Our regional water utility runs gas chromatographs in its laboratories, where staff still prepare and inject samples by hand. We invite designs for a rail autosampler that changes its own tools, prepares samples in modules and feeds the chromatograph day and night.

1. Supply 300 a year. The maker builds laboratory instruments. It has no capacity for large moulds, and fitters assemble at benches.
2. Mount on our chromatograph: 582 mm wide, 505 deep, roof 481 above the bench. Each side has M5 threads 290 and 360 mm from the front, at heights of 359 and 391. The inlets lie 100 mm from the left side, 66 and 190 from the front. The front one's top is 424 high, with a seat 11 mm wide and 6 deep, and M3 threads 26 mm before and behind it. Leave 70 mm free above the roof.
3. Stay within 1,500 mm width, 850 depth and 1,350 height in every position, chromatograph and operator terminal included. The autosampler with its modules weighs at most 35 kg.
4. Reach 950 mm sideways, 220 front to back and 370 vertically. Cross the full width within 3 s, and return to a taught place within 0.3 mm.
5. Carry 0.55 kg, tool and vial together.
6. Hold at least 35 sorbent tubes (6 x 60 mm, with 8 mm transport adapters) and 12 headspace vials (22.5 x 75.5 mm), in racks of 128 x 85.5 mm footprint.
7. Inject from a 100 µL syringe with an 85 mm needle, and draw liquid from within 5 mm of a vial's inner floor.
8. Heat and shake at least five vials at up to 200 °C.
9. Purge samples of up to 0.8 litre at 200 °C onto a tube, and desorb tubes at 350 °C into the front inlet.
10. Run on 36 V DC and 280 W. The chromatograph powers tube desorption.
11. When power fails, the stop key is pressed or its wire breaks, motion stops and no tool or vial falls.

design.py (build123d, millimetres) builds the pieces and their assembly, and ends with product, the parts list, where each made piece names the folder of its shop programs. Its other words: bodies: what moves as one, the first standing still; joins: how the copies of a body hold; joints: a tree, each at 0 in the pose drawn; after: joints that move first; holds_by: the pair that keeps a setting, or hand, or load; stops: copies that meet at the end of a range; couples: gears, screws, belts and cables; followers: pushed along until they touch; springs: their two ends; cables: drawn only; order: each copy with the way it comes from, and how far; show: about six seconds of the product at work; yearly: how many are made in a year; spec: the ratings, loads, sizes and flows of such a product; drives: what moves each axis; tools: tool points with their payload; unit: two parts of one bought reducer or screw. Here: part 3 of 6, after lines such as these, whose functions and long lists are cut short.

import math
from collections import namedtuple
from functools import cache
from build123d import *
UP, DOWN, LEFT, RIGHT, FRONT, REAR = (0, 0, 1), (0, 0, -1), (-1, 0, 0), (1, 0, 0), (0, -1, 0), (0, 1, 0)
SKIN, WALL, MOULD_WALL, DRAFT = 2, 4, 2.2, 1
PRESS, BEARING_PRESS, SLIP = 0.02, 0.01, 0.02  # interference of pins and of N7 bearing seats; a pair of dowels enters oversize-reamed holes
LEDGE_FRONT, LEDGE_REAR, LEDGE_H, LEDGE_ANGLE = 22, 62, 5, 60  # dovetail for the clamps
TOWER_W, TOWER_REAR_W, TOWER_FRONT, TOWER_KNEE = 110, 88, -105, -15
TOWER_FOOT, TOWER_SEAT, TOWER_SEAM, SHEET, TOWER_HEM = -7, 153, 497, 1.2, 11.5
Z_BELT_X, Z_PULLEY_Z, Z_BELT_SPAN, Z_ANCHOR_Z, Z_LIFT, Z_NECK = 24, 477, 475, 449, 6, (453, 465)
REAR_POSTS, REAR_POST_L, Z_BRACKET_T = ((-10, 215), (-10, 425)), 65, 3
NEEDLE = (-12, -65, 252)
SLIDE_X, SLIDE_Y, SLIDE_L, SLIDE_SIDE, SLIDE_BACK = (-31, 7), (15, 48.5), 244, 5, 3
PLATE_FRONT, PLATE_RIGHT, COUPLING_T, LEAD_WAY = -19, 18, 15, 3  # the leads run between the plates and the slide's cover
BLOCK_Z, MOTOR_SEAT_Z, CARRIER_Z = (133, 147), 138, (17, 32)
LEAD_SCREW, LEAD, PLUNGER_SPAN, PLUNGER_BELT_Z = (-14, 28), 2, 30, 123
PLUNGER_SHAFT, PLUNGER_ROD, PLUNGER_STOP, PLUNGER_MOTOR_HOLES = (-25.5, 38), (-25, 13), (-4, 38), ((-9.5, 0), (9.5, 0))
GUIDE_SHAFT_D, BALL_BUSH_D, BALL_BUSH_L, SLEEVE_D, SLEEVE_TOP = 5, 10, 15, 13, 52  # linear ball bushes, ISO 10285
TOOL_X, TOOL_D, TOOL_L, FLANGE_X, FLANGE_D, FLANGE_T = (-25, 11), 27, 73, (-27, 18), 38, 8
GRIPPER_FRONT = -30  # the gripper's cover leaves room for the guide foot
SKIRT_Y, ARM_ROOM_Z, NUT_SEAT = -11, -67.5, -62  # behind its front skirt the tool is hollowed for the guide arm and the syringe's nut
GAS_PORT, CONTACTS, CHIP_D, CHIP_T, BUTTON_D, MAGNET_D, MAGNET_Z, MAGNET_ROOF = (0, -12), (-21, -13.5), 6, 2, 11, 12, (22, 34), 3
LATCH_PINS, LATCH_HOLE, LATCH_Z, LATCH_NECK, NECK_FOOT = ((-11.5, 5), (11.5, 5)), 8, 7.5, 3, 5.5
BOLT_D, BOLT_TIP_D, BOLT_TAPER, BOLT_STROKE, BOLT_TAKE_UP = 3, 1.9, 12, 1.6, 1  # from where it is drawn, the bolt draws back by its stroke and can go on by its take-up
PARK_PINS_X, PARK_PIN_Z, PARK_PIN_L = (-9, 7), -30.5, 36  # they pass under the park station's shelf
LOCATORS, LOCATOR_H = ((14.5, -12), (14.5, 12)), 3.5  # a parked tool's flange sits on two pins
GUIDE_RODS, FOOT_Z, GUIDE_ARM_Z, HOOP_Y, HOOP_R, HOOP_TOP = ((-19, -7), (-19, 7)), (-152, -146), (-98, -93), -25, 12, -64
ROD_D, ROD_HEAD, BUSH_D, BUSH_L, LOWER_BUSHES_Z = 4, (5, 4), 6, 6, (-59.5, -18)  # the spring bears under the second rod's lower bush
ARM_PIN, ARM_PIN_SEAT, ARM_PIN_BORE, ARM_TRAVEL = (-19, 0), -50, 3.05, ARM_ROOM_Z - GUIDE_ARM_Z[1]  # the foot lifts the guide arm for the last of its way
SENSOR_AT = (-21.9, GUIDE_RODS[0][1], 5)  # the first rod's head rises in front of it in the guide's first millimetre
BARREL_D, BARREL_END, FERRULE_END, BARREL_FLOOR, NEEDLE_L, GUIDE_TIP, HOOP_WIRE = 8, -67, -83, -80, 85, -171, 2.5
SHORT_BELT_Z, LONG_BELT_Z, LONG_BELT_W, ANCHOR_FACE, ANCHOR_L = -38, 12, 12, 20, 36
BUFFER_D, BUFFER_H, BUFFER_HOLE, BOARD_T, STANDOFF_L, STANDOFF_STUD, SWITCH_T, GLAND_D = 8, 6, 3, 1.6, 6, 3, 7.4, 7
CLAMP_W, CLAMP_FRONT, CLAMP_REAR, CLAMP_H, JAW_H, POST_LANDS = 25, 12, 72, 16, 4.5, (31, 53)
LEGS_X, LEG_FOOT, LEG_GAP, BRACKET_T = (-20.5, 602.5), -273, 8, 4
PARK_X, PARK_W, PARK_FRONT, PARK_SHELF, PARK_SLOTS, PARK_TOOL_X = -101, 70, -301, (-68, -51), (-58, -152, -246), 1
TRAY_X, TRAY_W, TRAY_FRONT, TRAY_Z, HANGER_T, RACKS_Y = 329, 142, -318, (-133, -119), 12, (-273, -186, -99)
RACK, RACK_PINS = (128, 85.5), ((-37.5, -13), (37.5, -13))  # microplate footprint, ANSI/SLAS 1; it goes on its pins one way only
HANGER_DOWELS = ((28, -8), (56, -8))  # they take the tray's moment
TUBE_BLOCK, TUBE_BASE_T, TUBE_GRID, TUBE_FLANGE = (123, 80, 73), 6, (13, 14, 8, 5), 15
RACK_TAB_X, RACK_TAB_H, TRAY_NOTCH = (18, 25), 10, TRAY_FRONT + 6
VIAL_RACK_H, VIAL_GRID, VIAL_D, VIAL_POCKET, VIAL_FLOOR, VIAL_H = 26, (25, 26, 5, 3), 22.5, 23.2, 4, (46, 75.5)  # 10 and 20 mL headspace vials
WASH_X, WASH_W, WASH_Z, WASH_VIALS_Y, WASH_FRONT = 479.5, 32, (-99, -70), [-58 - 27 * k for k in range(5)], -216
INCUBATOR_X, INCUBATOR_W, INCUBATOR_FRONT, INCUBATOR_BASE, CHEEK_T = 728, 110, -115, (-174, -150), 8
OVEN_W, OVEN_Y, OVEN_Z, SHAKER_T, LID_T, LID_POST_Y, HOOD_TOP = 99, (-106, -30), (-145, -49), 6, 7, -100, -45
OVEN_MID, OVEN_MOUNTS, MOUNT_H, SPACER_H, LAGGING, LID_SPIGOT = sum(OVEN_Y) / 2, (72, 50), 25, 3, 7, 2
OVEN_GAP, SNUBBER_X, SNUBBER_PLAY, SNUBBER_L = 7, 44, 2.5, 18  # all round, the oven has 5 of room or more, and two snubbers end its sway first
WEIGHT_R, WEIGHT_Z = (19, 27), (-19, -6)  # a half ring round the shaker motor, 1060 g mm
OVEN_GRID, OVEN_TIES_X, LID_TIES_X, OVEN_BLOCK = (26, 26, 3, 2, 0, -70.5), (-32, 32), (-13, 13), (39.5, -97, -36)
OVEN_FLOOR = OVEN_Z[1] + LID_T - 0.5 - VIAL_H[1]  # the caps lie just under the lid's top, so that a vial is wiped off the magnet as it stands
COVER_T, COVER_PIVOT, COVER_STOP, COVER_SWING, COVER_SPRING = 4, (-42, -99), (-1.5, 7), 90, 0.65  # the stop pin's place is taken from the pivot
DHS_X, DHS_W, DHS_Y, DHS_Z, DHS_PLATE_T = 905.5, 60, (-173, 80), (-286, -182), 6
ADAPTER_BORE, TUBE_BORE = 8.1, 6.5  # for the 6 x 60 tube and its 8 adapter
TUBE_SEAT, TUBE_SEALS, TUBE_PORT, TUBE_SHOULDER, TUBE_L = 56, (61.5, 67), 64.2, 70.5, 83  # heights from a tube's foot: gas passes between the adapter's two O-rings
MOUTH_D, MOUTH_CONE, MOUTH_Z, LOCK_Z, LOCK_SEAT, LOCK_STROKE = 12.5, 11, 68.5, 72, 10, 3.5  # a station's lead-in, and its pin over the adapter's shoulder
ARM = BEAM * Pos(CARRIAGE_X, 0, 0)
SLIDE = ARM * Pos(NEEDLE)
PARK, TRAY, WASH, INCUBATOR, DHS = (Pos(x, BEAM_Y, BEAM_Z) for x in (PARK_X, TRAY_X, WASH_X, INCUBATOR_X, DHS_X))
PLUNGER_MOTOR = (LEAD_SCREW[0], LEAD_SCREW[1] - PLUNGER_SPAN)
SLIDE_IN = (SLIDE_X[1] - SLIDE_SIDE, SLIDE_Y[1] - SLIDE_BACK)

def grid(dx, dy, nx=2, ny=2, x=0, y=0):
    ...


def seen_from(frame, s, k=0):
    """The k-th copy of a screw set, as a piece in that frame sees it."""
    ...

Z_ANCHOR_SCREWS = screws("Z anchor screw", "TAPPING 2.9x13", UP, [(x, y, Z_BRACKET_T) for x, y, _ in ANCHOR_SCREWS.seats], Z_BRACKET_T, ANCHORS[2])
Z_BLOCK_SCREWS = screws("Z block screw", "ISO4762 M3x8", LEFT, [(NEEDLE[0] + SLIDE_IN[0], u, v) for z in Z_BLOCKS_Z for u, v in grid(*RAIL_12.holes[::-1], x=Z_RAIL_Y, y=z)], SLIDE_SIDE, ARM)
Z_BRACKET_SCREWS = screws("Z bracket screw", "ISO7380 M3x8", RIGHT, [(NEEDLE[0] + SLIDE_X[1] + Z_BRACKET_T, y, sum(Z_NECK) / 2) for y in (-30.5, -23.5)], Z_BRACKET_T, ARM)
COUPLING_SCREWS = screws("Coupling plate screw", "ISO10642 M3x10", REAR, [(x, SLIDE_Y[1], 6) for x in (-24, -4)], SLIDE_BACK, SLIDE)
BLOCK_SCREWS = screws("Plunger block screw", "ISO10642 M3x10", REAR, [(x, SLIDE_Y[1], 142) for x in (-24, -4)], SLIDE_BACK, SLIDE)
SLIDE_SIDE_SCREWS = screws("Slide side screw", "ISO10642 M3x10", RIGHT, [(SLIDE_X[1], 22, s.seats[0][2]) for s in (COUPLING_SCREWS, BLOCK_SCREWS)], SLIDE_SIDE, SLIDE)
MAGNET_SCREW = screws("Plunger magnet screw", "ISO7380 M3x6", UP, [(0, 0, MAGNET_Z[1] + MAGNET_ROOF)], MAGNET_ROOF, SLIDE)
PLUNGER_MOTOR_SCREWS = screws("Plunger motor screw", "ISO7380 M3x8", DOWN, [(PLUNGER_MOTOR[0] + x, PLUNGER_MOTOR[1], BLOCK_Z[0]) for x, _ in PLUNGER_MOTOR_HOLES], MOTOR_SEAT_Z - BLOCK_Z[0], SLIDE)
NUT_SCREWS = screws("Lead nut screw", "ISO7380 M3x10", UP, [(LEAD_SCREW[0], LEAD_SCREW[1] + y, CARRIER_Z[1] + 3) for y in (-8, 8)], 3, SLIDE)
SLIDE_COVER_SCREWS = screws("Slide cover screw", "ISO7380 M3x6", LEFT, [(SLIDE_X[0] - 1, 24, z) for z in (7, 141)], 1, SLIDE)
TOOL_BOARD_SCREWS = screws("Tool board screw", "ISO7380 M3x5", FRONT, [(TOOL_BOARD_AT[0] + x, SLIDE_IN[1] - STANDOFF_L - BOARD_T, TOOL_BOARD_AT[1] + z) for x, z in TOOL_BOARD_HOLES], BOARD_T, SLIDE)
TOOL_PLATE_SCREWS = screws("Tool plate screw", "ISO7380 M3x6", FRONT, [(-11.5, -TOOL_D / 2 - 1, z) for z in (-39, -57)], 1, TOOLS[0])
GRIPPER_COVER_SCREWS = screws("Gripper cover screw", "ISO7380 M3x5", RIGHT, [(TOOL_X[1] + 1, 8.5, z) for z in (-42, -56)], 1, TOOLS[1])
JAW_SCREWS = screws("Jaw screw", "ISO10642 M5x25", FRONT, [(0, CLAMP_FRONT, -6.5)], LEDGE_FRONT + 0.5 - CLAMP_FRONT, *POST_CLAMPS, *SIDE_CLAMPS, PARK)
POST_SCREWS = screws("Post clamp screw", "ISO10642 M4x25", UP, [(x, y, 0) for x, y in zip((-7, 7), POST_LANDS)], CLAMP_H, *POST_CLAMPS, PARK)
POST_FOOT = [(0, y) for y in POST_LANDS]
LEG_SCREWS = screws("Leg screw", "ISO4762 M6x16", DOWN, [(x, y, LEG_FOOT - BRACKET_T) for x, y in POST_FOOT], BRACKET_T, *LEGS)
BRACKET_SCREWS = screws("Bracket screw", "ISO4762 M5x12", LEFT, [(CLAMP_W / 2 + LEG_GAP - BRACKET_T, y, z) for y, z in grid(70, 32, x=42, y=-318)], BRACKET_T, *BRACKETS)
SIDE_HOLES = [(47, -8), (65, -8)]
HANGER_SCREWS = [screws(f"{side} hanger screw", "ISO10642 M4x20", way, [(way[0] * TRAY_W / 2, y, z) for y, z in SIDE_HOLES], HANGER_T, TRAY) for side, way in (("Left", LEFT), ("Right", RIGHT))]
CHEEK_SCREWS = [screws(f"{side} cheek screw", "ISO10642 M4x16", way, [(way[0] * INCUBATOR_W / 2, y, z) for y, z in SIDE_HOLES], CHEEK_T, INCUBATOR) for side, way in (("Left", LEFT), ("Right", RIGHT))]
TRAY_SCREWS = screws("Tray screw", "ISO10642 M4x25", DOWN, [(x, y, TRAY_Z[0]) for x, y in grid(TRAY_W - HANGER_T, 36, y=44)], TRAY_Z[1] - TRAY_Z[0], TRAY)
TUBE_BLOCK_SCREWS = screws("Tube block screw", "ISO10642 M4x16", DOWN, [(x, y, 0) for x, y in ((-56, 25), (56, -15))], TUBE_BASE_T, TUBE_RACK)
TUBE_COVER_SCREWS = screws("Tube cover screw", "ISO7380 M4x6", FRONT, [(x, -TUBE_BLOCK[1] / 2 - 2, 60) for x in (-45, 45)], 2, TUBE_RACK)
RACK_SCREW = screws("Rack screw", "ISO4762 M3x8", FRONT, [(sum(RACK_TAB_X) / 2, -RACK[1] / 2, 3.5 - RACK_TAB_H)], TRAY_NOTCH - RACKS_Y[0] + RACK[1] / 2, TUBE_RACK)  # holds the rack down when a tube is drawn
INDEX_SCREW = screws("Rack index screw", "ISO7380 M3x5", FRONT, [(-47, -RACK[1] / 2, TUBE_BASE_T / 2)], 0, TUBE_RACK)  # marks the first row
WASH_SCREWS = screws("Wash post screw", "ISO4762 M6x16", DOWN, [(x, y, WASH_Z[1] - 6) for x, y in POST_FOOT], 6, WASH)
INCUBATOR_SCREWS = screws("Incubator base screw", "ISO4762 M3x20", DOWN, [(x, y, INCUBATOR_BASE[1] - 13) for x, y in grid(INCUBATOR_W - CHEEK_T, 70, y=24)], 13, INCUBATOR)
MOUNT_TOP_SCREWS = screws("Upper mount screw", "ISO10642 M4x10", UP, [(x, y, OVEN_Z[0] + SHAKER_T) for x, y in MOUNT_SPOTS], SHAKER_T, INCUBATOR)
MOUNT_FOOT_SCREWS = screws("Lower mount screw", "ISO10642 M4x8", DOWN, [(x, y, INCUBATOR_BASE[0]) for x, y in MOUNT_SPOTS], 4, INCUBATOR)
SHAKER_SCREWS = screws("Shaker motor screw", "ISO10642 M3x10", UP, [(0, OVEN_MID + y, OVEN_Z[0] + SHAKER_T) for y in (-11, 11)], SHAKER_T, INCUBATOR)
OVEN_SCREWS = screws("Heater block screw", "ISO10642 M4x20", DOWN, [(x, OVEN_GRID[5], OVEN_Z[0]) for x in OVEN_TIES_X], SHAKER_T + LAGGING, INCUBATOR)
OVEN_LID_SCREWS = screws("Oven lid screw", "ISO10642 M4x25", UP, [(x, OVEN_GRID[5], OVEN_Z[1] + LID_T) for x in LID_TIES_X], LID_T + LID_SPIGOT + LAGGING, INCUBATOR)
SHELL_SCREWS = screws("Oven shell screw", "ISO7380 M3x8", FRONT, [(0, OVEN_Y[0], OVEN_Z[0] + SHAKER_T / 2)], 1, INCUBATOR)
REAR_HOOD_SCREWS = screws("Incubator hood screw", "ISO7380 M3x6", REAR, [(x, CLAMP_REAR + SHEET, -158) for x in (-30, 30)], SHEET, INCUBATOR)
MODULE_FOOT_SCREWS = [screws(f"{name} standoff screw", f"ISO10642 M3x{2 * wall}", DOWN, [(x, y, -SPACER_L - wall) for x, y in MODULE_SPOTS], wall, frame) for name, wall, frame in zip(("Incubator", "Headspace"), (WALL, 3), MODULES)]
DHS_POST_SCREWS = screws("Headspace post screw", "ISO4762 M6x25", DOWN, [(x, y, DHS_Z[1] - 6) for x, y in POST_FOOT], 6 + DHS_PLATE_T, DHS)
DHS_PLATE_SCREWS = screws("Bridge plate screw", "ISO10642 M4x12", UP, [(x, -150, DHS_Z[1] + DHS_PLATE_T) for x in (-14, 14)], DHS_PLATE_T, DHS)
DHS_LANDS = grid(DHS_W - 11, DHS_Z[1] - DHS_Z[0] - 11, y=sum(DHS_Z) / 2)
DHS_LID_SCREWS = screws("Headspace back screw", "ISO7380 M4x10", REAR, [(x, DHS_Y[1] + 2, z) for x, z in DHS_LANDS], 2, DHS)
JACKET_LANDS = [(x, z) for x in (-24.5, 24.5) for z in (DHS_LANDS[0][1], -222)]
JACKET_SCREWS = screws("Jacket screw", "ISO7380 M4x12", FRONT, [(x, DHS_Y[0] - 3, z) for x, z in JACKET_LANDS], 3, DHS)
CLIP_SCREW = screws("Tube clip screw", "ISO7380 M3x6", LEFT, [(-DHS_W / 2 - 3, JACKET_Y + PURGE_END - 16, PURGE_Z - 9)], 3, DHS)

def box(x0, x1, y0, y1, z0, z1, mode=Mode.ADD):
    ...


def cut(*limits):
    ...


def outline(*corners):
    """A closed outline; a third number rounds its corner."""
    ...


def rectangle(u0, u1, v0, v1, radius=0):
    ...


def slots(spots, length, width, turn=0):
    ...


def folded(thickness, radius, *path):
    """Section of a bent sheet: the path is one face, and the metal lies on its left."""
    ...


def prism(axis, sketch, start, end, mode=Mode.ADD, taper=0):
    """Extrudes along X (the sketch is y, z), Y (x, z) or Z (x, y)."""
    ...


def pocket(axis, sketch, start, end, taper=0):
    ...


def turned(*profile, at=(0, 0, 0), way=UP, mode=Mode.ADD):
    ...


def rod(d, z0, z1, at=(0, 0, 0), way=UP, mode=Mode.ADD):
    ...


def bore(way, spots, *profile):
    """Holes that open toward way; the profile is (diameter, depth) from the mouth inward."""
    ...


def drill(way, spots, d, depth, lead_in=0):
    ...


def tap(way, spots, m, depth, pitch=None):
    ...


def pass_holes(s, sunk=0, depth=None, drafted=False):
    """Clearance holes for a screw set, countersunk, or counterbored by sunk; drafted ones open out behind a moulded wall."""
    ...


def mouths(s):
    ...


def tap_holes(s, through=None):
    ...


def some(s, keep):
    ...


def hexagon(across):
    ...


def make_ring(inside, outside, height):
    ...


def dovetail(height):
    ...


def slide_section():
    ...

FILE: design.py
def make_slide():
    with BuildPart() as slide:
        prism("Z", slide_section(), 0, SLIDE_L)
        pass_holes(seen_from(SLIDE, Z_BLOCK_SCREWS))
        tap_holes(seen_from(SLIDE, Z_BRACKET_SCREWS), SLIDE_SIDE)
        pass_holes(COUPLING_SCREWS)
        pass_holes(BLOCK_SCREWS)
        pass_holes(SLIDE_SIDE_SCREWS)
        drill(REAR, [(x, SLIDE_Y[1], z) for x, _, z in TOOL_BOARD_SCREWS.seats], 3, SLIDE_BACK)
    return slide.part


def make_z_belt_bracket():
    """Carries the belt anchor and the rolling cable, meets the stops, and is the flag of the Z home switch."""
    side, face = NEEDLE[0] + SLIDE_X[1], TOWER_KNEE - ANCHOR_FACE - Z_LIFT
    low, high, front = Z_ANCHOR_Z - ANCHOR_L / 2, Z_ANCHOR_Z + ANCHOR_L / 2, face - Z_BRACKET_T
    with BuildPart() as bracket:
        prism("Z", folded(Z_BRACKET_T, 3, (side, -18), (side, front), (41.4, front)), low, high)
        cut(side - 1, 16.5, front - 1, 0, low, Z_NECK[0])
        cut(side - 1, 16.5, front - 1, 0, Z_NECK[1], high)
        pocket("Y", slots([(34, Z_ANCHOR_Z)], 10, 4, 90), front, face)  # for the cable's tie
        pass_holes(Z_BRACKET_SCREWS)
        pass_holes(seen_from(ARM, Z_ANCHOR_SCREWS))
    return bracket.part


def slide_plate():
    return outline((SLIDE_X[0], PLATE_FRONT, 2), (PLATE_RIGHT, PLATE_FRONT, 2), (PLATE_RIGHT, SLIDE_Y[0] - 4, 2), (SLIDE_IN[0], SLIDE_Y[0] - 4, 3.5), (*SLIDE_IN, 2), (SLIDE_X[0], SLIDE_IN[1], 2))


def make_coupling_plate():
    x, y, z = SENSOR_AT
    with BuildPart() as plate:
        prism("Z", slide_plate(), 0, COUPLING_T)
        pocket("Z", rectangle(SLIDE_X[0] - 9, x - 5.5, y - 3.5, y + 3.5, 3.3), 0, COUPLING_T)  # the sensor's lead rises here
        drill(DOWN, [(0, 0, 0)], BUTTON_D + 0.5, COUPLING_T, 0.5)
        drill(DOWN, [(u, v, 0) for u, v in LATCH_PINS], LATCH_HOLE, COUPLING_T, 0.4)
        drill(DOWN, [(u, v, 0) for u, v in GUIDE_RODS], ROD_HEAD[0] + 0.4, COUPLING_T)
        tap(FRONT, [(u, PLATE_FRONT, LATCH_Z) for u, _ in LATCH_PINS], 8, LATCH_PINS[0][1] - PLATE_FRONT - 2)  # latch solenoids
        bore(DOWN, [(*GAS_PORT, 0)], (4.8, 0), (4.8, 0.8), (1.6, 0.8), (1.6, COUPLING_T))  # grips its O-ring 3 x 1
        tap(UP, [(*GAS_PORT, COUPLING_T)], 3, 4)
        drill(DOWN, [(*CONTACTS, 0)], CHIP_D + 0.1, COUPLING_T)
        drill(LEFT, [(x - 6.5, y, z)], 3.1, 8)  # needle guide sensor
        drill(UP, [(*PLUNGER_SHAFT, COUPLING_T)], GUIDE_SHAFT_D, 5, 0.3)
        drill(UP, [(*PLUNGER_ROD, COUPLING_T)], ROD_D, 5, 0.3)
        tap_holes(COUPLING_SCREWS)
        tap_holes(some(SLIDE_SIDE_SCREWS, lambda x, y, z: z < COUPLING_T))
        tap_holes(some(SLIDE_COVER_SCREWS, lambda x, y, z: z < COUPLING_T))
    return plate.part


def make_plunger_block():
    low, top = BLOCK_Z
    with BuildPart() as block:
        prism("Z", slide_plate(), low, top)
        cut(SLIDE_X[0], PLATE_RIGHT, PLATE_FRONT, SLIDE_Y[0] + 1, MOTOR_SEAT_Z, top)
        drill(UP, [(*LEAD_SCREW, top)], 11.5, top - low)
        drill(UP, [(*LEAD_SCREW, top)], 13 - BEARING_PRESS, 5, 0.4)  # seats for 686 bearings
        drill(DOWN, [(*LEAD_SCREW, low)], 13 - BEARING_PRESS, 5, 0.4)
        drill(DOWN, [(*PLUNGER_MOTOR, low)], 7, MOTOR_SEAT_Z - low)
        drill(DOWN, [(*PLUNGER_SHAFT, low)], GUIDE_SHAFT_D - PRESS, 5, 0.3)
        drill(DOWN, [(x, y, low) for x, y in (PLUNGER_ROD, PLUNGER_STOP)], ROD_D - PRESS, 5, 0.3)
        pocket("Z", slots([p[:2] for p in PLUNGER_MOTOR_SCREWS.seats], 5, 3.4, 90), low, MOTOR_SEAT_Z)  # the motor slides to tighten its belt
        tap_holes(BLOCK_SCREWS)
        tap_holes(some(SLIDE_SIDE_SCREWS, lambda x, y, z: z > COUPLING_T))
        tap_holes(some(SLIDE_COVER_SCREWS, lambda x, y, z: z > COUPLING_T))
    return block.part


BALL_BUSH_SEAT = BALL_BUSH_D + 0.02  # the bushes are set in retaining compound


def make_plunger_carrier():
    """Two ball bushes at the ends of its sleeve take the lead screw's offset; the front rod only keeps it from turning."""
    (low, top), roof, half = CARRIER_Z, MAGNET_Z[1] + MAGNET_ROOF, SLEEVE_D / 2
    left, rear = PLUNGER_SHAFT[0] - half, PLUNGER_SHAFT[1] + half
    with BuildPart() as carrier:
        prism("Z", outline((-30, 2, 2), (-9, 2, 6.5), (-9, -9, 4), (9, -9, 5), (9, 8, 4), (0, 13, 6.5), (0, rear, 2), (left, rear, half), (left, 36.5, 6), (-30, 31.5, 6.5)), low, top)
        rod(MAGNET_D + 4.5, top, roof)
        rod(SLEEVE_D, top, SLEEVE_TOP, at=(*PLUNGER_SHAFT, 0))
        drill(UP, [(*PLUNGER_SHAFT, SLEEVE_TOP)], BALL_BUSH_SEAT, SLEEVE_TOP - low, 0.3)
        bore(UP, [(*PLUNGER_ROD, top)], (BUSH_D - PRESS, 0), (BUSH_D - PRESS, BUSH_L), (ROD_D + 1, BUSH_L), (ROD_D + 1, top - low))
        drill(UP, [(*LEAD_SCREW, top)], 9.1, top - low, 0.3)
        drill(DOWN, [(0, 0, low)], MAGNET_D + 0.1, MAGNET_Z[1] - low, 0.5)
        cut(4.5, 10, -2.3, 2.3, low, roof)  # the magnet's lead is laid in from the side
        drill(UP, [(*GUIDE_RODS[1], top)], ROD_HEAD[0] + 0.6, top - low)
        pass_holes(MAGNET_SCREW)
        tap_holes(NUT_SCREWS, top - low)
    return carrier.part


@cache
def make_ball_bush():
    inside, root = GUIDE_SHAFT_D + 0.04, BALL_BUSH_D - 0.4
    half = [(inside, 0.3), (8, 0.3), (8, 0), (root, 0), (BALL_BUSH_D, 0.2), (BALL_BUSH_D, 2.4), (root, 2.4), (root, 3.5), (BALL_BUSH_D, 3.5)]
    with BuildPart() as bush:
        turned(*half, *[(d, BALL_BUSH_L - z) for d, z in half[::-1]])
    return bush.part


def make_plunger_magnet():
    """Holds the plunger's button without power; a pulse through its coil lets go when the tool is parked."""
    with BuildPart() as magnet:
        rod(MAGNET_D, *MAGNET_Z)
        drill(UP, mouths(MAGNET_SCREW), 3, 4)
    return magnet.part


def make_lead_screw():
    with BuildPart() as screw:
        turned((0, COUPLING_T + 1), (5, COUPLING_T + 1), (6, COUPLING_T + 1.5), (6, BLOCK_Z[1]), (8, BLOCK_Z[1]), (8, BLOCK_Z[1] + 3), (0, BLOCK_Z[1] + 3))
        cut(-3, 3, 2.5, 4, PLUNGER_BELT_Z + 4, BLOCK_Z[0] - 0.5)
    return screw.part


def make_lead_nut():
    with BuildPart() as nut:
        rod(9, COUPLING_T + 1.5, CARRIER_Z[1])  # the plunger meets the barrel's bottom first
        prism("Z", slots([(0, 0)], 24, 10, 90), CARRIER_Z[1], CARRIER_Z[1] + 3)
        drill(UP, [(0, 0, CARRIER_Z[1] + 3)], 6.1, 25)
        pass_holes(seen_from(SLIDE * Pos(*LEAD_SCREW), NUT_SCREWS))
    return nut.part


def make_slide_cover():
    left, right, front = SLIDE_X[0] - 1, PLATE_RIGHT + 1, PLATE_FRONT - LEAD_WAY - 1
    with BuildPart() as cover:
        prism("Z", folded(1, 1, (left, 32), (left, front), (right, front), (right, 11)), 1, BLOCK_Z[1])
        pass_holes(SLIDE_COVER_SCREWS)
    return cover.part


BOLT_TIP, BOLT_SLOPE = LATCH_NECK / 2 + BOLT_TAKE_UP, math.tan(math.radians(BOLT_TAPER))
LATCH_CASE = (BOLT_TIP + BOLT_STROKE, BOLT_TIP + BOLT_STROKE + 20)  # from the latch pin's axis


def make_latch_solenoid():
    """A spring drives the bolt out, with or without power, and a switch reports it; a pulse draws it back while Z presses the tool into the park station."""
    nose, end = LATCH_CASE
    with BuildPart() as case:
        turned((0, nose), (6.7, nose), (8, nose + 0.65), (8, end - 0.65), (6.7, end), (0, end))
        bore(DOWN, [(0, 0, nose)], (BOLT_D + 0.03, 0), (BOLT_D + 0.03, 7 - BOLT_TAKE_UP), (4.56, 7 - BOLT_TAKE_UP), (4.56, 13 + BOLT_STROKE))
        cut(-4, 4, -0.6, 0.6, end - 1.5, end)
    return case.part


def make_latch_bolt():
    nose, cone = LATCH_CASE[0], (BOLT_D - BOLT_TIP_D) / 2 / BOLT_SLOPE
    with BuildPart() as bolt:
        turned((0, BOLT_TIP), (BOLT_TIP_D, BOLT_TIP), (BOLT_D, BOLT_TIP + cone), (BOLT_D, nose + 7), (4.5, nose + 7), (4.5, nose + 13), (0, nose + 13))
    return bolt.part


def make_contact_block():
    """Two sprung poles about one axis, so that it needs no key: the ring meets the chip's grounded rim, and the pin its data lid."""
    with BuildPart() as block:
        turned((0, 0), (1.5, 0), (1.5, 2), (4.8, 2), (4.8, 0), (5.8, 0), (CHIP_D, 0.1), (CHIP_D, COUPLING_T), (0, COUPLING_T))
    return block.part

# Tools: one cartridge carries the syringe, and one the tube gripper

def make_tool_body():
    """Neither tool needs purge gas: the top face shuts the port."""
    seat, under = BUSH_D - PRESS, [(x, y, ARM_ROOM_Z) for x, y in GUIDE_RODS]
    with BuildPart() as body:
        prism("Z", rectangle(*FLANGE_X, -FLANGE_D / 2, FLANGE_D / 2, 4), -FLANGE_T, 0)
        prism("Z", rectangle(*TOOL_X, -TOOL_D / 2, TOOL_D / 2, 3), -TOOL_L, -FLANGE_T)
        cut(*FLANGE_X, SKIRT_Y, TOOL_D, -TOOL_L, ARM_ROOM_Z)
        pocket("Z", rectangle(-10, TOOL_D, SKIRT_Y, TOOL_D, 4.5), ARM_ROOM_Z, NUT_SEAT)
        pocket("Y", rectangle(-7, 7, -58, -34, 3.5), -TOOL_D / 2, -2)  # shows the barrel's scale
        bore(UP, [(0, 0, 0)], (12.5, 0), (12.5, 3), (BARREL_D + 0.1, 3), (BARREL_D + 0.1, -NUT_SEAT))
        bore(UP, [(x, y, 0) for x, y in GUIDE_RODS], (seat, 0), (seat, BUSH_L), (ROD_D + 1, BUSH_L), (ROD_D + 1, -ARM_ROOM_Z))
        for mouth, z in zip(under, LOWER_BUSHES_Z):
            drill(DOWN, [mouth], seat, z + BUSH_L - ARM_ROOM_Z)
        drill(DOWN, under[1:], SPRING_D + 0.5, LOWER_BUSHES_Z[1] - ARM_ROOM_Z)
        bore(UP, [(*ARM_PIN, 0)], (5, 0), (5, -ARM_PIN_SEAT), (ARM_PIN_BORE, -ARM_PIN_SEAT), (ARM_PIN_BORE, -ARM_ROOM_Z))
        drill(UP, [(x, y, 0) for x, y in LATCH_PINS], 4, 6.5, 0.3)
        drill(DOWN, [(x, y, -FLANGE_T) for x, y in LOCATORS], 3.1, FLANGE_T)
        drill(UP, [(*CONTACTS, 0)], CHIP_D + 0.05, CHIP_T)
        drill(FRONT, [(x, -TOOL_D / 2, PARK_PIN_Z) for x in PARK_PINS_X], 3 - PRESS, TOOL_D)
        tap_holes(TOOL_PLATE_SCREWS)
        tap_holes(GRIPPER_COVER_SCREWS)
    return body.part


def make_tool_plate():
    with BuildPart() as plate:
        prism("Y", rectangle(-21, -2, -68, -33, 2), -TOOL_D / 2 - 1, -TOOL_D / 2)
        pass_holes(TOOL_PLATE_SCREWS)
    return plate.part


def make_tool_chip():
    with BuildPart() as chip:
        turned((0, -CHIP_T), (CHIP_D - 0.4, -CHIP_T), (CHIP_D, 0.2 - CHIP_T), (CHIP_D, 0), (4.2, 0), (4.2, -0.4), (3.6, -0.4), (3.6, 0), (0, 0))  # rim, insulating ring and lid
    return chip.part


LATCH_D, LATCH_SHANK = LATCH_HOLE - 0.05, (4.03, 6)  # the shank is ground after hardening, and pressed into the tool body
LATCH_FLANK = [(d, LATCH_Z + BOLT_TIP_D / 2 + (d / 2 - BOLT_TIP) * BOLT_SLOPE) for d in (LATCH_NECK, LATCH_D)]


def make_latch_pin():
    """Z presses the tool home, and the bolt's taper wedges under the head's: it takes up 0.2 either way, and is too flat for a pull to force it back."""
    shank, length = LATCH_SHANK
    with BuildPart() as pin:
        turned((0, -length), (3.4, -length), (shank, 0.5 - length), (shank, 0), (LATCH_D, 0), (LATCH_D, NECK_FOOT), (LATCH_NECK, NECK_FOOT), *LATCH_FLANK, (LATCH_D, 12), (5, 14.5), (0, 14.5))
    return pin.part


ARM_PIN_HOLE = 3.03  # set in retaining compound


def make_guide_arm():
    """Hangs on its pin, and is kept from turning by the first guide rod."""
    low, top = GUIDE_ARM_Z
    with BuildPart() as arm:
        prism("Z", outline((-23.5, -10.6, 3), (-14, -10.6, 3), (-9, -6, 4), (6, -6, 5), (6, 6, 5), (-6, 6, 4), (-11, 3.2, 4), (-23.5, 3.2, 2)), low, top)
        drill(UP, [(0, 0, top)], 6, top - low)
        drill(UP, [(*GUIDE_RODS[0], top)], ROD_D + 0.1, top - low)
        drill(UP, [(*ARM_PIN, top)], ARM_PIN_HOLE, top - low)
    return arm.part


def make_arm_pin():
    end = GUIDE_ARM_Z[0]
    with BuildPart() as pin:
        turned((0, end), (2.4, end), (3, end + 0.5), (3, ARM_PIN_SEAT), (4.5, ARM_PIN_SEAT), (4.5, ARM_PIN_SEAT + 2), (0, ARM_PIN_SEAT + 2))
    return pin.part


UPPER_GUIDE_L = 19
UPPER_GUIDE_BORE, EJECTOR_GUIDE_BORE = ((4.3, 16), (1.2, UPPER_GUIDE_L)), ((3.2, UPPER_GUIDE_L),)  # it rises over the syringe's ferrule


def make_upper_needle_guide(steps=UPPER_GUIDE_BORE):
    low, top = GUIDE_ARM_Z
    end = top - UPPER_GUIDE_L
    with BuildPart() as guide:
        turned((0, end), (4.4, end), (6.4, end + 3), (10, end + 7), (10, low), (6.05, low), (6.05, top - 0.3), (5.6, top), (0, top))
        for d, depth in steps:
            drill(UP, [(0, 0, top)], d, depth)
    return guide.part


def make_ejector_guide():
    return make_upper_needle_guide(EJECTOR_GUIDE_BORE)


GUIDE_ROD_HOLE, FOOT_BORE = ROD_D + 0.03, 13  # the rods are set in retaining compound
POST_ROOM_D, POST_ROOM_Y = 8, LID_POST_Y - min(y for _, y in grid(*OVEN_GRID))  # the incubator's lid post rises into the foot at the vial behind it


def make_guide_foot():
    front = HOOP_Y - 3.5
    with BuildPart() as foot:
        prism("Z", outline((-24, -11, 3), (-16, -11, 3.5), (-16, front, 3), (16, front, 3), (16, -13, 3), (9, 9, 6), (-12, 9, 4), (-15, 11, 3), (-24, 11, 3)), *FOOT_Z)
        drill(UP, [(x, y, FOOT_Z[1]) for x, y in GUIDE_RODS], GUIDE_ROD_HOLE, 6, 0.3)
        drill(UP, [(x, HOOP_Y, FOOT_Z[1]) for x in (-HOOP_R, HOOP_R)], HOOP_WIRE + 0.1, 6)
        drill(UP, [(0, POST_ROOM_Y, FOOT_Z[1])], POST_ROOM_D, 6)
        drill(DOWN, [(0, 0, FOOT_Z[0])], FOOT_BORE, 6, 0.3)
    return foot.part


LOWER_GUIDE_BORE = ((10.5, 11), (7, 16), (1.2, FOOT_Z[1] - GUIDE_TIP - 3))  # the upper guide dips in; the needle is held close at the tip


def foot_spigot(press):
    low, top = FOOT_Z
    return [(15, low - 6.5), (16, low - 6), (16, low), (FOOT_BORE + press, low), (FOOT_BORE + press, top - 0.5), (FOOT_BORE - 0.8, top), (0, top)]


def make_lower_needle_guide():
    end = GUIDE_TIP + 3
    with BuildPart() as guide:
        turned((0, end), (9.4, end), (10, end + 0.3), (10, FOOT_Z[0] - 6.5), *foot_spigot(0.04))
        for d, depth in LOWER_GUIDE_BORE:
            drill(UP, [(0, 0, FOOT_Z[1])], d, depth)
    return guide.part


COLLET_D, COLLET_ROOM, COLLET_LIP, COLLET_MOUTH, COLLET_SLIT = 10.4, (7.8, FOOT_Z[1] - GUIDE_TIP - 1.4), 6.8, 8.6, (2.5, 11.5)


def collet_blank():
    with BuildPart() as collet:
        turned((0, GUIDE_TIP), (COLLET_D - 0.4, GUIDE_TIP), (COLLET_D, GUIDE_TIP + 0.2), (COLLET_D, FOOT_Z[0] - 6.5), *foot_spigot(0.08))
        for d, depth in (LOWER_GUIDE_BORE[0], COLLET_ROOM):
            drill(UP, [(0, 0, FOOT_Z[1])], d, depth)
        drill(DOWN, [(0, 0, GUIDE_TIP)], COLLET_LIP, 2, (COLLET_MOUTH - COLLET_LIP) / 2)
    return collet.part


def make_tube_collet():
    """Four fingers snap over an adapter's head and hold it with about 25 N; the O-rings drag with 12 N, in the trap with 17."""
    width, length = COLLET_SLIT
    slit = rectangle(-width / 2, width / 2, GUIDE_TIP, GUIDE_TIP + length)
    with BuildPart() as collet:
        add(collet_blank())
        for axis in "XY":
            pocket(axis, slit, -COLLET_D, COLLET_D)
    return collet.part


EJECTOR_HOLE, EJECTOR_ROD_L = (3.05, 10), 120  # the rod is set in retaining compound


def make_ejector():
    """The plunger drive works it: it presses a tube home, and pushes it out of the collet."""
    top, low = MAGNET_Z[0], NUT_SEAT + 2
    with BuildPart() as ejector:
        turned((0, low), (BARREL_D - 1, low), (BARREL_D, low + 0.5), (BARREL_D, -3), (BUTTON_D, -3), (BUTTON_D, top - 1), (BUTTON_D - 2, top), (0, top))
        drill(DOWN, [(0, 0, low)], *EJECTOR_HOLE)
    return ejector.part


def make_gripper_cover():
    left, right, front = TOOL_X[0] - 1.3, TOOL_X[1] + 1, GRIPPER_FRONT
    with BuildPart() as cover:
        prism("Z", folded(1, 1, (left, TOOL_D / 2), (left, front), (right, front), (right, TOOL_D / 2)), 1 - TOOL_L, -35)
        pass_holes(GRIPPER_COVER_SCREWS)
    return cover.part


def make_guide_rod():
    end, (d, height) = FOOT_Z[0], ROD_HEAD
    with BuildPart() as pin:
        turned((0, end), (ROD_D - 0.6, end), (ROD_D, end + 0.5), (ROD_D, 0), (d, 0), (d, height - 0.4), (d - 0.8, height), (0, height))
    return pin.part


SPRING_WIRE, SPRING_D, SPRING_COILS, SPRING_FREE, SPRING_L = 0.6, 6.5, 68, 160, LOWER_BUSHES_Z[1] - FOOT_Z[1]


def make_guide_spring():
    return make_ring(SPRING_D - 2 * SPRING_WIRE, SPRING_D, SPRING_L)


def make_hoop():
    """Wire hoop that shields the needle."""
    bend = HOOP_TOP - HOOP_R
    with BuildPart() as hoop:
        with BuildLine(Plane.XZ):
            Line((-HOOP_R, FOOT_Z[0]), (-HOOP_R, bend))
            ThreePointArc((-HOOP_R, bend), (0, HOOP_TOP), (HOOP_R, bend))
            Line((HOOP_R, bend), (HOOP_R, FOOT_Z[0]))
        with BuildSketch(Plane.XY.offset(FOOT_Z[0])):
            with Locations((-HOOP_R, 0)):
                Circle(HOOP_WIRE / 2)
        sweep()
    return hoop.part


def make_syringe_barrel():
    tip = FERRULE_END - NEEDLE_L
    with BuildPart() as barrel:
        turned((0, tip), (0.64, tip + 2), (0.64, FERRULE_END), (4, FERRULE_END), (4, BARREL_END), (BARREL_D, BARREL_END), (BARREL_D, -3), (12, -3), (12, 0), (BARREL_D, 0), (BARREL_D, 12), (1.56, 12), (1.56, BARREL_FLOOR), (0, BARREL_FLOOR))
    return barrel.part


def make_syringe_plunger():
    button = MAGNET_Z[0]
    with BuildPart() as plunger:
        turned((0, BARREL_FLOOR), (1.5, BARREL_FLOOR), (1.5, button - 5), (BUTTON_D, button - 5), (BUTTON_D, button - 1), (BUTTON_D - 2, button), (0, button))
    return plunger.part


# Clamps and legs

def clamp_section():
    front = LEDGE_FRONT + 0.5
    return outline((front, -CLAMP_H), (CLAMP_REAR, -CLAMP_H), (CLAMP_REAR, JAW_H), (LEDGE_REAR - dovetail(JAW_H), JAW_H), (LEDGE_REAR, 0), (front, 0))


def jaw_section():
    heel, low = LEDGE_FRONT + 0.5, 0.3 - CLAMP_H
    return outline((CLAMP_FRONT, low, 1), (heel, low), (heel, -12), (LEDGE_FRONT, -12), (LEDGE_FRONT, 0), (LEDGE_FRONT + dovetail(JAW_H), JAW_H), (CLAMP_FRONT, JAW_H))


def make_post_clamp(width=CLAMP_W):
    with BuildPart() as clamp:
        prism("X", clamp_section(), -width / 2, width / 2)
        tap_holes(JAW_SCREWS)
        pass_holes(POST_SCREWS)
    return clamp.part


def make_wide_clamp():
    return make_post_clamp(PARK_W)


def make_side_clamp():
    with BuildPart() as clamp:
        prism("X", clamp_section(), -CLAMP_W / 2, CLAMP_W / 2)
        tap_holes(JAW_SCREWS)
        drill(RIGHT, [(CLAMP_W / 2, y, z) for y, z in SIDE_HOLES], 4, CLAMP_W)
        for way in (LEFT, RIGHT):
            drill(way, [(way[0] * CLAMP_W / 2, y, z) for y, z in HANGER_DOWELS], 5 + SLIP, 8, 0.3)
    return clamp.part


def make_jaw(width=CLAMP_W):
    with BuildPart() as jaw:
        prism("X", jaw_section(), -width / 2, width / 2)
        pass_holes(JAW_SCREWS)
    return jaw.part


def make_wide_jaw():
    return make_jaw(PARK_W)


def post_section():
    half = CLAMP_W / 2
    return rectangle(-half, half, CLAMP_FRONT, CLAMP_REAR, 1.5) - [rectangle(3.5 - half, half - 3.5, y - 4.5, y + 5, 2) for y in (20, 41.75, 63.5)]


def post(foot_screws):
    prism("Z", post_section(), mouths(foot_screws)[0].Z, -CLAMP_H)
    tap_holes(POST_SCREWS)
    tap_holes(foot_screws)


def make_leg():
    with BuildPart() as leg:
        post(LEG_SCREWS)
    return leg.part


def make_mounting_bracket():
    wall, middle = CLAMP_W / 2 + LEG_GAP, sum(POST_LANDS) / 2
    with BuildPart() as bracket:
        prism("Y", folded(BRACKET_T, 4, (wall, -346), (wall, LEG_FOOT), (-CLAMP_W / 2 - 2, LEG_FOOT)), middle - 46, middle + 46)
        pass_holes(LEG_SCREWS)
        pass_holes(BRACKET_SCREWS)
    return bracket.part


# Park station

PARK_PINS = [(PARK_TOOL_X + x, slot + y) for slot in PARK_SLOTS for x, y in LOCATORS]


def make_park_station():
    half, (low, shelf), web, step, end = PARK_W / 2, PARK_SHELF, PARK_W / 2 - 7, -CLAMP_H - 5, PARK_TOOL_X + TOOL_X[1] + 0.5
    with BuildPart() as station:
        heel = LEDGE_FRONT + 0.5  # the jaw drops off the ledge in front of it
        prism("X", outline((PARK_FRONT, low), (CLAMP_REAR, low), (CLAMP_REAR, -CLAMP_H), (heel, -CLAMP_H), (heel, step), (3, step), (PARK_FRONT, shelf + 15)), -half, half)
        pocket("Z", rectangle(-PARK_W, web, PARK_FRONT - 20, CLAMP_FRONT, 8.5), shelf, 0)
        for y in PARK_SLOTS:
            pocket("Z", outline((-half - 1, y - 26), (-16, y - 26, 4.5), (-12, y - 15, 3), (end, y - 15, 4.5), (end, y + 15, 4.5), (-12, y + 15, 3), (-16, y + 26, 4.5), (-half - 1, y + 26)), low, shelf)
        drill(UP, [(4, y - 40, shelf) for y in PARK_SLOTS], 16, 8)  # teach points
        drill(DOWN, [(x, y, low) for x, y in PARK_PINS], 3 - PRESS, shelf - low)
        pocket("Z", rectangle(6 - half, half - 6, CLAMP_FRONT + 6, CLAMP_REAR - 6, 9), low, -CLAMP_H - 16)
        tap_holes(POST_SCREWS)
    return station.part


# Tray holder and racks

def make_hanger():
    """Countersunk on both sides, so that one piece serves left and right."""
    with BuildPart() as hanger:
        prism("X", outline((LEDGE_FRONT, -0.5), (LEDGE_FRONT, TRAY_Z[1] + 12, 14), (-4, TRAY_Z[1] + 7, 3), (-4, TRAY_Z[1]), (CLAMP_REAR, TRAY_Z[1]), (CLAMP_REAR, -0.5)), -HANGER_T / 2, HANGER_T / 2)
        for s, side in zip(HANGER_SCREWS, (-1, 1)):
            pass_holes(s._replace(seats=[(side * HANGER_T / 2, y, z) for y, z in SIDE_HOLES]), depth=HANGER_T / 2)
        drill(RIGHT, [(HANGER_T / 2, y, z) for y, z in HANGER_DOWELS], 5 - PRESS, HANGER_T)
        tap_holes(TRAY_SCREWS._replace(seats=[(0, y, z) for x, y, z in TRAY_SCREWS.seats if x > 0]))
    return hanger.part


TRAY_PINS = [(x, y + v) for y in RACKS_Y for x, v in RACK_PINS]


def make_tray_plate():
    half = TRAY_W / 2
    with BuildPart() as plate:
        prism("Z", rectangle(-half, half, TRAY_FRONT, CLAMP_REAR, 3), *TRAY_Z)
        for y in RACKS_Y:
            pocket("Z", rectangle(-28, 28, y - 30, y + 30, 9), *TRAY_Z)
        pocket("Z", rectangle(18 - half, half - 18, -42, CLAMP_REAR - 16, 9), *TRAY_Z)
        pocket("Z", rectangle(-44, 44, TRAY_FRONT - 10, TRAY_NOTCH, 5.5), *TRAY_Z)  # finger room under the front rack
        pocket("Z", rectangle(-5.5, 5.5, TRAY_FRONT - 10, TRAY_NOTCH + 5.5, 5.25), TRAY_Z[1], TRAY_Z[1] - 5)  # a blade lifts the rack here
        tap_holes(seen_from(TRAY, RACK_SCREW))
        drill(UP, [(x, y, TRAY_Z[1]) for x, y in TRAY_PINS], 4 - PRESS, 7, 0.3)
        pass_holes(TRAY_SCREWS)
    return plate.part


def rack_outline():
    return rectangle(-RACK[0] / 2, RACK[0] / 2, -RACK[1] / 2, RACK[1] / 2, 3)


def make_tube_rack_base():
    with BuildPart() as base:
        prism("Z", rack_outline(), 0, TUBE_BASE_T)
        prism("Z", rectangle(*RACK_TAB_X, -RACK[1] / 2, mouths(RACK_SCREW)[0].Y, 0.5), -RACK_TAB_H, 0)
        pass_holes(RACK_SCREW)
        tap_holes(INDEX_SCREW)
        drill(DOWN, [(x, y, 0) for x, y in RACK_PINS], 4.2, TUBE_BASE_T, 0.5)
        pass_holes(TUBE_BLOCK_SCREWS)
    return base.part


TUBE_TOP, TUBE_DEPTH = TUBE_BASE_T + TUBE_BLOCK[2], MOUTH_Z + 0.5


def make_tube_block():
    """Each tube stands in a blind bore, with both its O-rings in the reamed mouth: the lower shuts its foot, and the two its port."""
    places = [(x, y, TUBE_TOP) for x, y in grid(*TUBE_GRID)]
    with BuildPart() as block:
        box(-TUBE_BLOCK[0] / 2, TUBE_BLOCK[0] / 2, -TUBE_BLOCK[1] / 2, TUBE_BLOCK[1] / 2, TUBE_BASE_T, TUBE_TOP)
        chamfer(block.edges().group_by(Axis.Z)[-1], 2)
        drill(UP, places, ADAPTER_BORE, TUBE_DEPTH - TUBE_SEAT + 1.5, TUBE_DEPTH - MOUTH_Z)
        drill(UP, places, TUBE_BORE, TUBE_DEPTH)
        tap_holes(TUBE_BLOCK_SCREWS)
        tap_holes(TUBE_COVER_SCREWS)
    return block.part


def make_tube_cover():
    front, half, hem = -TUBE_BLOCK[1] / 2, RACK[0] / 2, TUBE_TOP + 2 - TUBE_FLANGE
    relief = (front + 5, front + 7)  # between the front's bend and the sides'
    with BuildPart() as cover:
        prism("X", folded(2, 2, (front, TUBE_BASE_T + 0.5), (front, TUBE_TOP), (relief[0], TUBE_TOP)), -half, half)
        box(6 - half, half - 6, *relief, TUBE_TOP, TUBE_TOP + 2)
        prism("Y", folded(2, 2, (2 - half, hem), (2 - half, TUBE_TOP), (half - 2, TUBE_TOP), (half - 2, hem)), relief[1], RACK[1] / 2)
        drill(UP, [(x, y, TUBE_TOP + 2) for x, y in grid(*TUBE_GRID)], 9.5, 2)
        pass_holes(TUBE_COVER_SCREWS)
    return cover.part


def make_vial_rack():
    with BuildPart() as rack:
        prism("Z", rack_outline(), 0, VIAL_RACK_H)
        drill(UP, [(x, y, VIAL_RACK_H) for x, y in grid(*VIAL_GRID)], VIAL_POCKET, VIAL_RACK_H - VIAL_FLOOR, 0.5)
        drill(DOWN, [(x, y, 0) for x, y in RACK_PINS], 4.2, 7, 0.5)
    return rack.part


# Wash station

WASH_PORTS = [(x, WASH_FRONT + 16, WASH_Z[0]) for x in (-6, 6)]


def make_wash_post():
    with BuildPart() as column:
        post(WASH_SCREWS)
    return column.part


def make_wash_block():
    half, (low, top), head = WASH_W / 2, WASH_Z, WASH_FRONT + 33
    with BuildPart() as block:
        prism("X", outline((WASH_FRONT, low), (-36, low), (-36, top - 6), (CLAMP_REAR, top - 6), (CLAMP_REAR, top), (head, top), (head, top + 23), (WASH_FRONT, top + 23)), -half, half)
        drill(UP, [(0, y, top) for y in WASH_VIALS_Y], VIAL_POCKET, top - low - VIAL_FLOOR)
        pocket("X", slots([(y, low + 14) for y in WASH_VIALS_Y], 17, 9, 90), -half, -8)  # the solvent's level shows here
        for x, y, z in WASH_PORTS:  # rinse and waste wells, drained below
            drill(UP, [(x, y, top + 23)], 4.2, top + 23 - low)
        drill(DOWN, WASH_PORTS, 5, 6)
        drill(FRONT, [(x, WASH_FRONT, top + 8) for x in (-12, 12)], 2.5, 3)
        pass_holes(WASH_SCREWS)
    return block.part


# Incubator

def make_incubator_cheek():
    low = INCUBATOR_BASE[1]
    with BuildPart() as cheek:
        prism("X", outline((OVEN_Y[1] + OVEN_GAP, low), (CLAMP_REAR, low), (CLAMP_REAR, -0.5), (8, -0.5, 3), (OVEN_Y[1] + OVEN_GAP, -44, 5)), -CHEEK_T / 2, CHEEK_T / 2)
        for s, side in zip(CHEEK_SCREWS, (-1, 1)):
            pass_holes(s._replace(seats=[(side * CHEEK_T / 2, y, z) for y, z in SIDE_HOLES]), depth=CHEEK_T / 2)
        tap_holes(INCUBATOR_SCREWS._replace(seats=[(0, y, z) for x, y, z in INCUBATOR_SCREWS.seats if x > 0]))
    return cheek.part


INCUBATOR_FEET = [(x, y, INCUBATOR_BASE[0]) for x, y in grid(INCUBATOR_W - 9, CLAMP_REAR - INCUBATOR_FRONT - 9, y=(CLAMP_REAR + INCUBATOR_FRONT) / 2)]
SNUBBERS = [(x, OVEN_MID, OVEN_Z[0] + SHAKER_T - SNUBBER_L) for x in (-SNUBBER_X, SNUBBER_X)]


def make_incubator_base():
    half, (low, top), socket = INCUBATOR_W / 2, INCUBATOR_BASE, BUFFER_D + 2 * SNUBBER_PLAY
    side, island = half - 9, SNUBBER_X - socket / 2 - 3
    right = [(side, INCUBATOR_FRONT + 10, 8.5), (side, OVEN_MID - 18, 8.5), (island, OVEN_MID - 6, 5), (island, OVEN_MID + 6, 5), (side, OVEN_MID + 18, 8.5), (side, CLAMP_REAR - 10, 8.5)]
    with BuildPart() as base:
        prism("Z", rectangle(-half, half, INCUBATOR_FRONT, CLAMP_REAR, 2), low, top)
        pocket("Z", outline(*right, *[(-x, y, r) for x, y, r in right[::-1]]), low + WALL, top)
        drill(UP, [(x, y, top) for x, y, _ in SNUBBERS], socket, top - SNUBBERS[0][2] + 5, 0.5)
        pass_holes(INCUBATOR_SCREWS, top - low - INCUBATOR_SCREWS.grip)
        pass_holes(MOUNT_FOOT_SCREWS)
        pass_holes(seen_from(INCUBATOR, MODULE_FOOT_SCREWS[0]))
        tap_holes(REAR_HOOD_SCREWS)
        drill(DOWN, INCUBATOR_FEET, BUFFER_HOLE, 6)
    return base.part


HOOD_CABLE = (0, -100)


def make_incubator_hood():
    half = INCUBATOR_W / 2 - CHEEK_T - 0.3
    with BuildPart() as hood:
        prism("X", folded(SHEET, 1.5, (CLAMP_REAR + SHEET, -166), (CLAMP_REAR + SHEET, HOOD_TOP), (OVEN_Y[1] + OVEN_GAP + 1, HOOD_TOP), (OVEN_Y[1] + OVEN_GAP + 1, -105)), -half, half)
        drill(REAR, [(HOOD_CABLE[0], CLAMP_REAR + SHEET, HOOD_CABLE[1])], GLAND_D, SHEET)
        pass_holes(REAR_HOOD_SCREWS)
    return hood.part


def make_shaker_plate():
    half = OVEN_W / 2 - 1
    with BuildPart() as plate:
        prism("Z", rectangle(-half, half, OVEN_Y[0] + 1, OVEN_Y[1], 2), OVEN_Z[0], OVEN_Z[0] + SHAKER_T)
        for s in (MOUNT_TOP_SCREWS, SHAKER_SCREWS, OVEN_SCREWS):
            pass_holes(s, depth=SHAKER_T)
        drill(DOWN, [(x, y, OVEN_Z[0]) for x, y, _ in SNUBBERS], 3 - PRESS, SHAKER_T, 0.3)
        tap_holes(SHELL_SCREWS)
    return plate.part


BLOCK_SPAN = mouths(OVEN_SCREWS)[0].Z, mouths(OVEN_LID_SCREWS)[0].Z
HEATER_HOLES = [(x, OVEN_BLOCK[2], (BLOCK_SPAN[0] + OVEN_FLOOR) / 2) for x in (0, 14, -14)]  # cartridge, thermal fuse, sensor


def make_heater_block():
    """Lagged all round; it stands and hangs on PEEK spacers and thin stainless screws."""
    (half, front, rear), (low, top) = OVEN_BLOCK, BLOCK_SPAN
    with BuildPart() as block:
        box(-half, half, front, rear, low, top)
        drill(UP, [(x, y, top) for x, y in grid(*OVEN_GRID)], VIAL_POCKET, top - OVEN_FLOOR, 0.5)
        drill(REAR, HEATER_HOLES[:1], 6.5, 52)
        drill(REAR, HEATER_HOLES[1:], 4.2, 21)
        tap_holes(OVEN_SCREWS)
        tap_holes(OVEN_LID_SCREWS)
    return block.part


def lagging_outline():
    return rectangle(-OVEN_BLOCK[0] - LAGGING, OVEN_BLOCK[0] + LAGGING, OVEN_BLOCK[1] - LAGGING, OVEN_Y[1], 3)


def make_oven_lagging():
    (half, front, rear), (low, top) = OVEN_BLOCK, BLOCK_SPAN
    with BuildPart() as lagging:
        prism("Z", lagging_outline(), low - LAGGING, top)
        cut(-half, half, front, rear, low, top)
        drill(UP, mouths(OVEN_SCREWS), 10.4, LAGGING)
        drill(REAR, [(x, OVEN_Y[1], z) for x, _, z in HEATER_HOLES], 7, OVEN_Y[1] - rear)
    return lagging.part


def make_lid_lagging():
    low = BLOCK_SPAN[1]
    with BuildPart() as lagging:
        prism("Z", lagging_outline(), low, low + LAGGING)
        drill(DOWN, [(x, y, low) for x, y in grid(*OVEN_GRID)], VIAL_POCKET + 0.8, LAGGING)
        drill(DOWN, mouths(OVEN_LID_SCREWS), 10.4, LAGGING)
    return lagging.part


def make_oven_shell():
    half = OVEN_W / 2
    with BuildPart() as shell:
        prism("Z", folded(1, 1, (-half, OVEN_Y[1]), (-half, OVEN_Y[0]), (half, OVEN_Y[0]), (half, OVEN_Y[1])), OVEN_Z[0] - 1.5, OVEN_Z[1] - 0.3)
        pass_holes(SHELL_SCREWS)
    return shell.part


OVEN_TOP, LID_ROUND = OVEN_Z[1] + LID_T, 2
PIVOT_SEAT = OVEN_TOP + COVER_T + COVER_SPRING
STOP_AT = (COVER_PIVOT[0] + COVER_STOP[0], COVER_PIVOT[1] + COVER_STOP[1])


def make_oven_lid():
    half, low, thick = OVEN_W / 2, OVEN_Z[1], LID_T + LID_SPIGOT
    with BuildPart() as lid:
        prism("Z", rectangle(-half - 0.5, half + 0.5, OVEN_Y[0] - 1, OVEN_Y[1] + 1, 3), low, OVEN_TOP)
        fillet(lid.edges().group_by(Axis.Z)[-1], LID_ROUND)
        prism("Z", rectangle(1.5 - half, half - 1.5, OVEN_Y[0] + 1.5, OVEN_Y[1] - 1, 3), low - LID_SPIGOT, low)
        drill(UP, [(x, y, OVEN_TOP) for x, y in grid(*OVEN_GRID)], VIAL_POCKET, thick, 0.5)
        sunk = OVEN_TOP + 6 - PIVOT_SEAT
        bore(UP, [(*COVER_PIVOT, OVEN_TOP)], (4.1, 0), (4.1, sunk), (3, sunk), (3, thick))
        drill(UP, [(*STOP_AT, OVEN_TOP)], 3 - PRESS, thick)
        pass_holes(OVEN_LID_SCREWS, depth=thick)
    return lid.part


def make_vial_cover():
    """The head swings it aside by its post to load a vial; its left edge and its tail meet the stop pin."""
    x, y = COVER_PIVOT
    turn = math.radians(90 + COVER_SWING) + 2 * math.atan2(-COVER_STOP[0], COVER_STOP[1])
    tail = (x + 8.5 * math.cos(turn), y + 8.5 * math.sin(turn))
    with BuildPart() as cover:
        prism("Z", outline((x, y), tail, (x - 4, y - 7, 2), (-x, y - 7, 4), (-x, -42, 4), (x, -42, 4)), OVEN_TOP, OVEN_TOP + COVER_T)
        rod(9, OVEN_TOP, OVEN_TOP + COVER_T, at=(x, y, 0))
        drill(UP, [(u, v, OVEN_TOP + COVER_T) for u, v in grid(*OVEN_GRID)], 5, COVER_T)  # the needle's way to each vial
        drill(UP, [(x, y, OVEN_TOP + COVER_T)], 4.1, COVER_T)
        drill(UP, [(0, LID_POST_Y, OVEN_TOP + COVER_T)], 6 - PRESS, COVER_T)
    return cover.part


def make_lid_post():
    with BuildPart() as column:
        turned((0, -COVER_T), (5.4, -COVER_T), (6, 0.5 - COVER_T), (6, 0), (10, 0), (10, 1.5), (9, 2), (5, 2), (5, 21), (3.5, 22), (0, 22))
    return column.part


def make_shoulder_screw():
    with BuildPart() as screw:
        turned((0, -13), (2.4, -13), (3, -12.7), (3, -6), (4, -6), (4, 0), (7, 0), (7, 2.7), (6.4, 3), (0, 3))
        pocket("Z", hexagon(2), 3, 1.2)
    return screw.part


def make_rubber_mount():
    with BuildPart() as mount:
        turned((0, 0), (12, 0), (12, 2), (9, 8), (9, MOUNT_H - 8), (12, MOUNT_H - 2), (12, MOUNT_H), (0, MOUNT_H))
        drill(UP, [(0, 0, MOUNT_H)], 4, 5)
        drill(DOWN, [(0, 0, 0)], 4, 5)
    return mount.part


def make_shaker_case():
    with BuildPart() as case:
        rod(36, -15, 0)
        bore(DOWN, [(0, 0, -15)], (4.08, 0), (4.08, 2.95), (20.6, 2.95), (20.6, 8.05), (4.08, 8.05), (4.08, 12))
        drill(UP, [(0, y - OVEN_MID, 0) for _, y, _ in SHAKER_SCREWS.seats], 3, 5)
    return case.part


def make_shaker_rotor():
    """At 750 rpm the vials run on a circle of about 2.2; through the mounts' resonance the weight strays 2 sideways and 1.3 down, and has 7 and 6 of room."""
    (inner, outer), (low, top) = WEIGHT_R, WEIGHT_Z
    with BuildPart() as rotor:
        turned((0, low), (2 * outer, low), (2 * outer, top), (2 * inner, top), (2 * inner, low + 3), (0, low + 3))
        cut(-outer, outer, -outer, 0, low, top)
        turned((0, low), (10, low), (10, low + 3), (4, low + 3), (4, -12), (20, -12), (20, -7), (4, -7), (4, -3.5), (0, -3.5))
    return rotor.part


# Large dynamic headspace unit

def make_headspace_post():
    foot = DHS_Z[1] + DHS_PLATE_T
    with BuildPart() as column:
        post(DHS_POST_SCREWS)
        pocket("Y", rectangle(-8.5, 8.5, foot + 6, foot + 58, 3.2), CLAMP_FRONT, CLAMP_FRONT + 4)  # way for gas lines
        pocket("X", slots([(41.75, foot + 32)], 32, 8, 90), -CLAMP_W / 2, 4 - CLAMP_W / 2)
    return column.part


def headspace_section():
    half, (low, top) = DHS_W / 2, DHS_Z
    lands = [rectangle(x - 4.5, x + 4.5, z - 4.5, z + 4.5, 2) for x, z in {*DHS_LANDS, *JACKET_LANDS}]
    return rectangle(-half, half, low, top, 2) - rectangle(3 - half, half - 3, low + 3, top - 6, 1) + lands


BRIDGE_HOLE_Y = -60

def make_headspace_body():
    with BuildPart() as body:
        prism("Y", headspace_section(), *DHS_Y)
        pass_holes(DHS_POST_SCREWS, depth=6)
        drill(DOWN, [(x, y, DHS_Z[0]) for x, y in POST_FOOT], 12, 3)  # way for the screws and their key
        drill(LEFT, [(-DHS_W / 2, 20, -205), (-DHS_W / 2, 52, -262), (-DHS_W / 2, -75, -203)], 12, 3)  # gas lines pass here
        drill(UP, [(0, BRIDGE_HOLE_Y, DHS_Z[1])], 16, 6)  # for the trap's leads
        pass_holes(seen_from(DHS, MODULE_FOOT_SCREWS[1]))
        tap_holes(DHS_PLATE_SCREWS, 6)
        tap_holes(DHS_LID_SCREWS)
        tap_holes(JACKET_SCREWS)
        tap_holes(CLIP_SCREW, 3)
    return body.part


DHS_CABLE = (0, -250)


def make_headspace_back():
    with BuildPart() as back:
        prism("Y", rectangle(-DHS_W / 2, DHS_W / 2, *DHS_Z, 2), DHS_Y[1], DHS_Y[1] + 2)
        drill(REAR, [(DHS_CABLE[0], DHS_Y[1] + 2, DHS_CABLE[1])], GLAND_D, 2)
        pass_holes(DHS_LID_SCREWS)
    return back.part
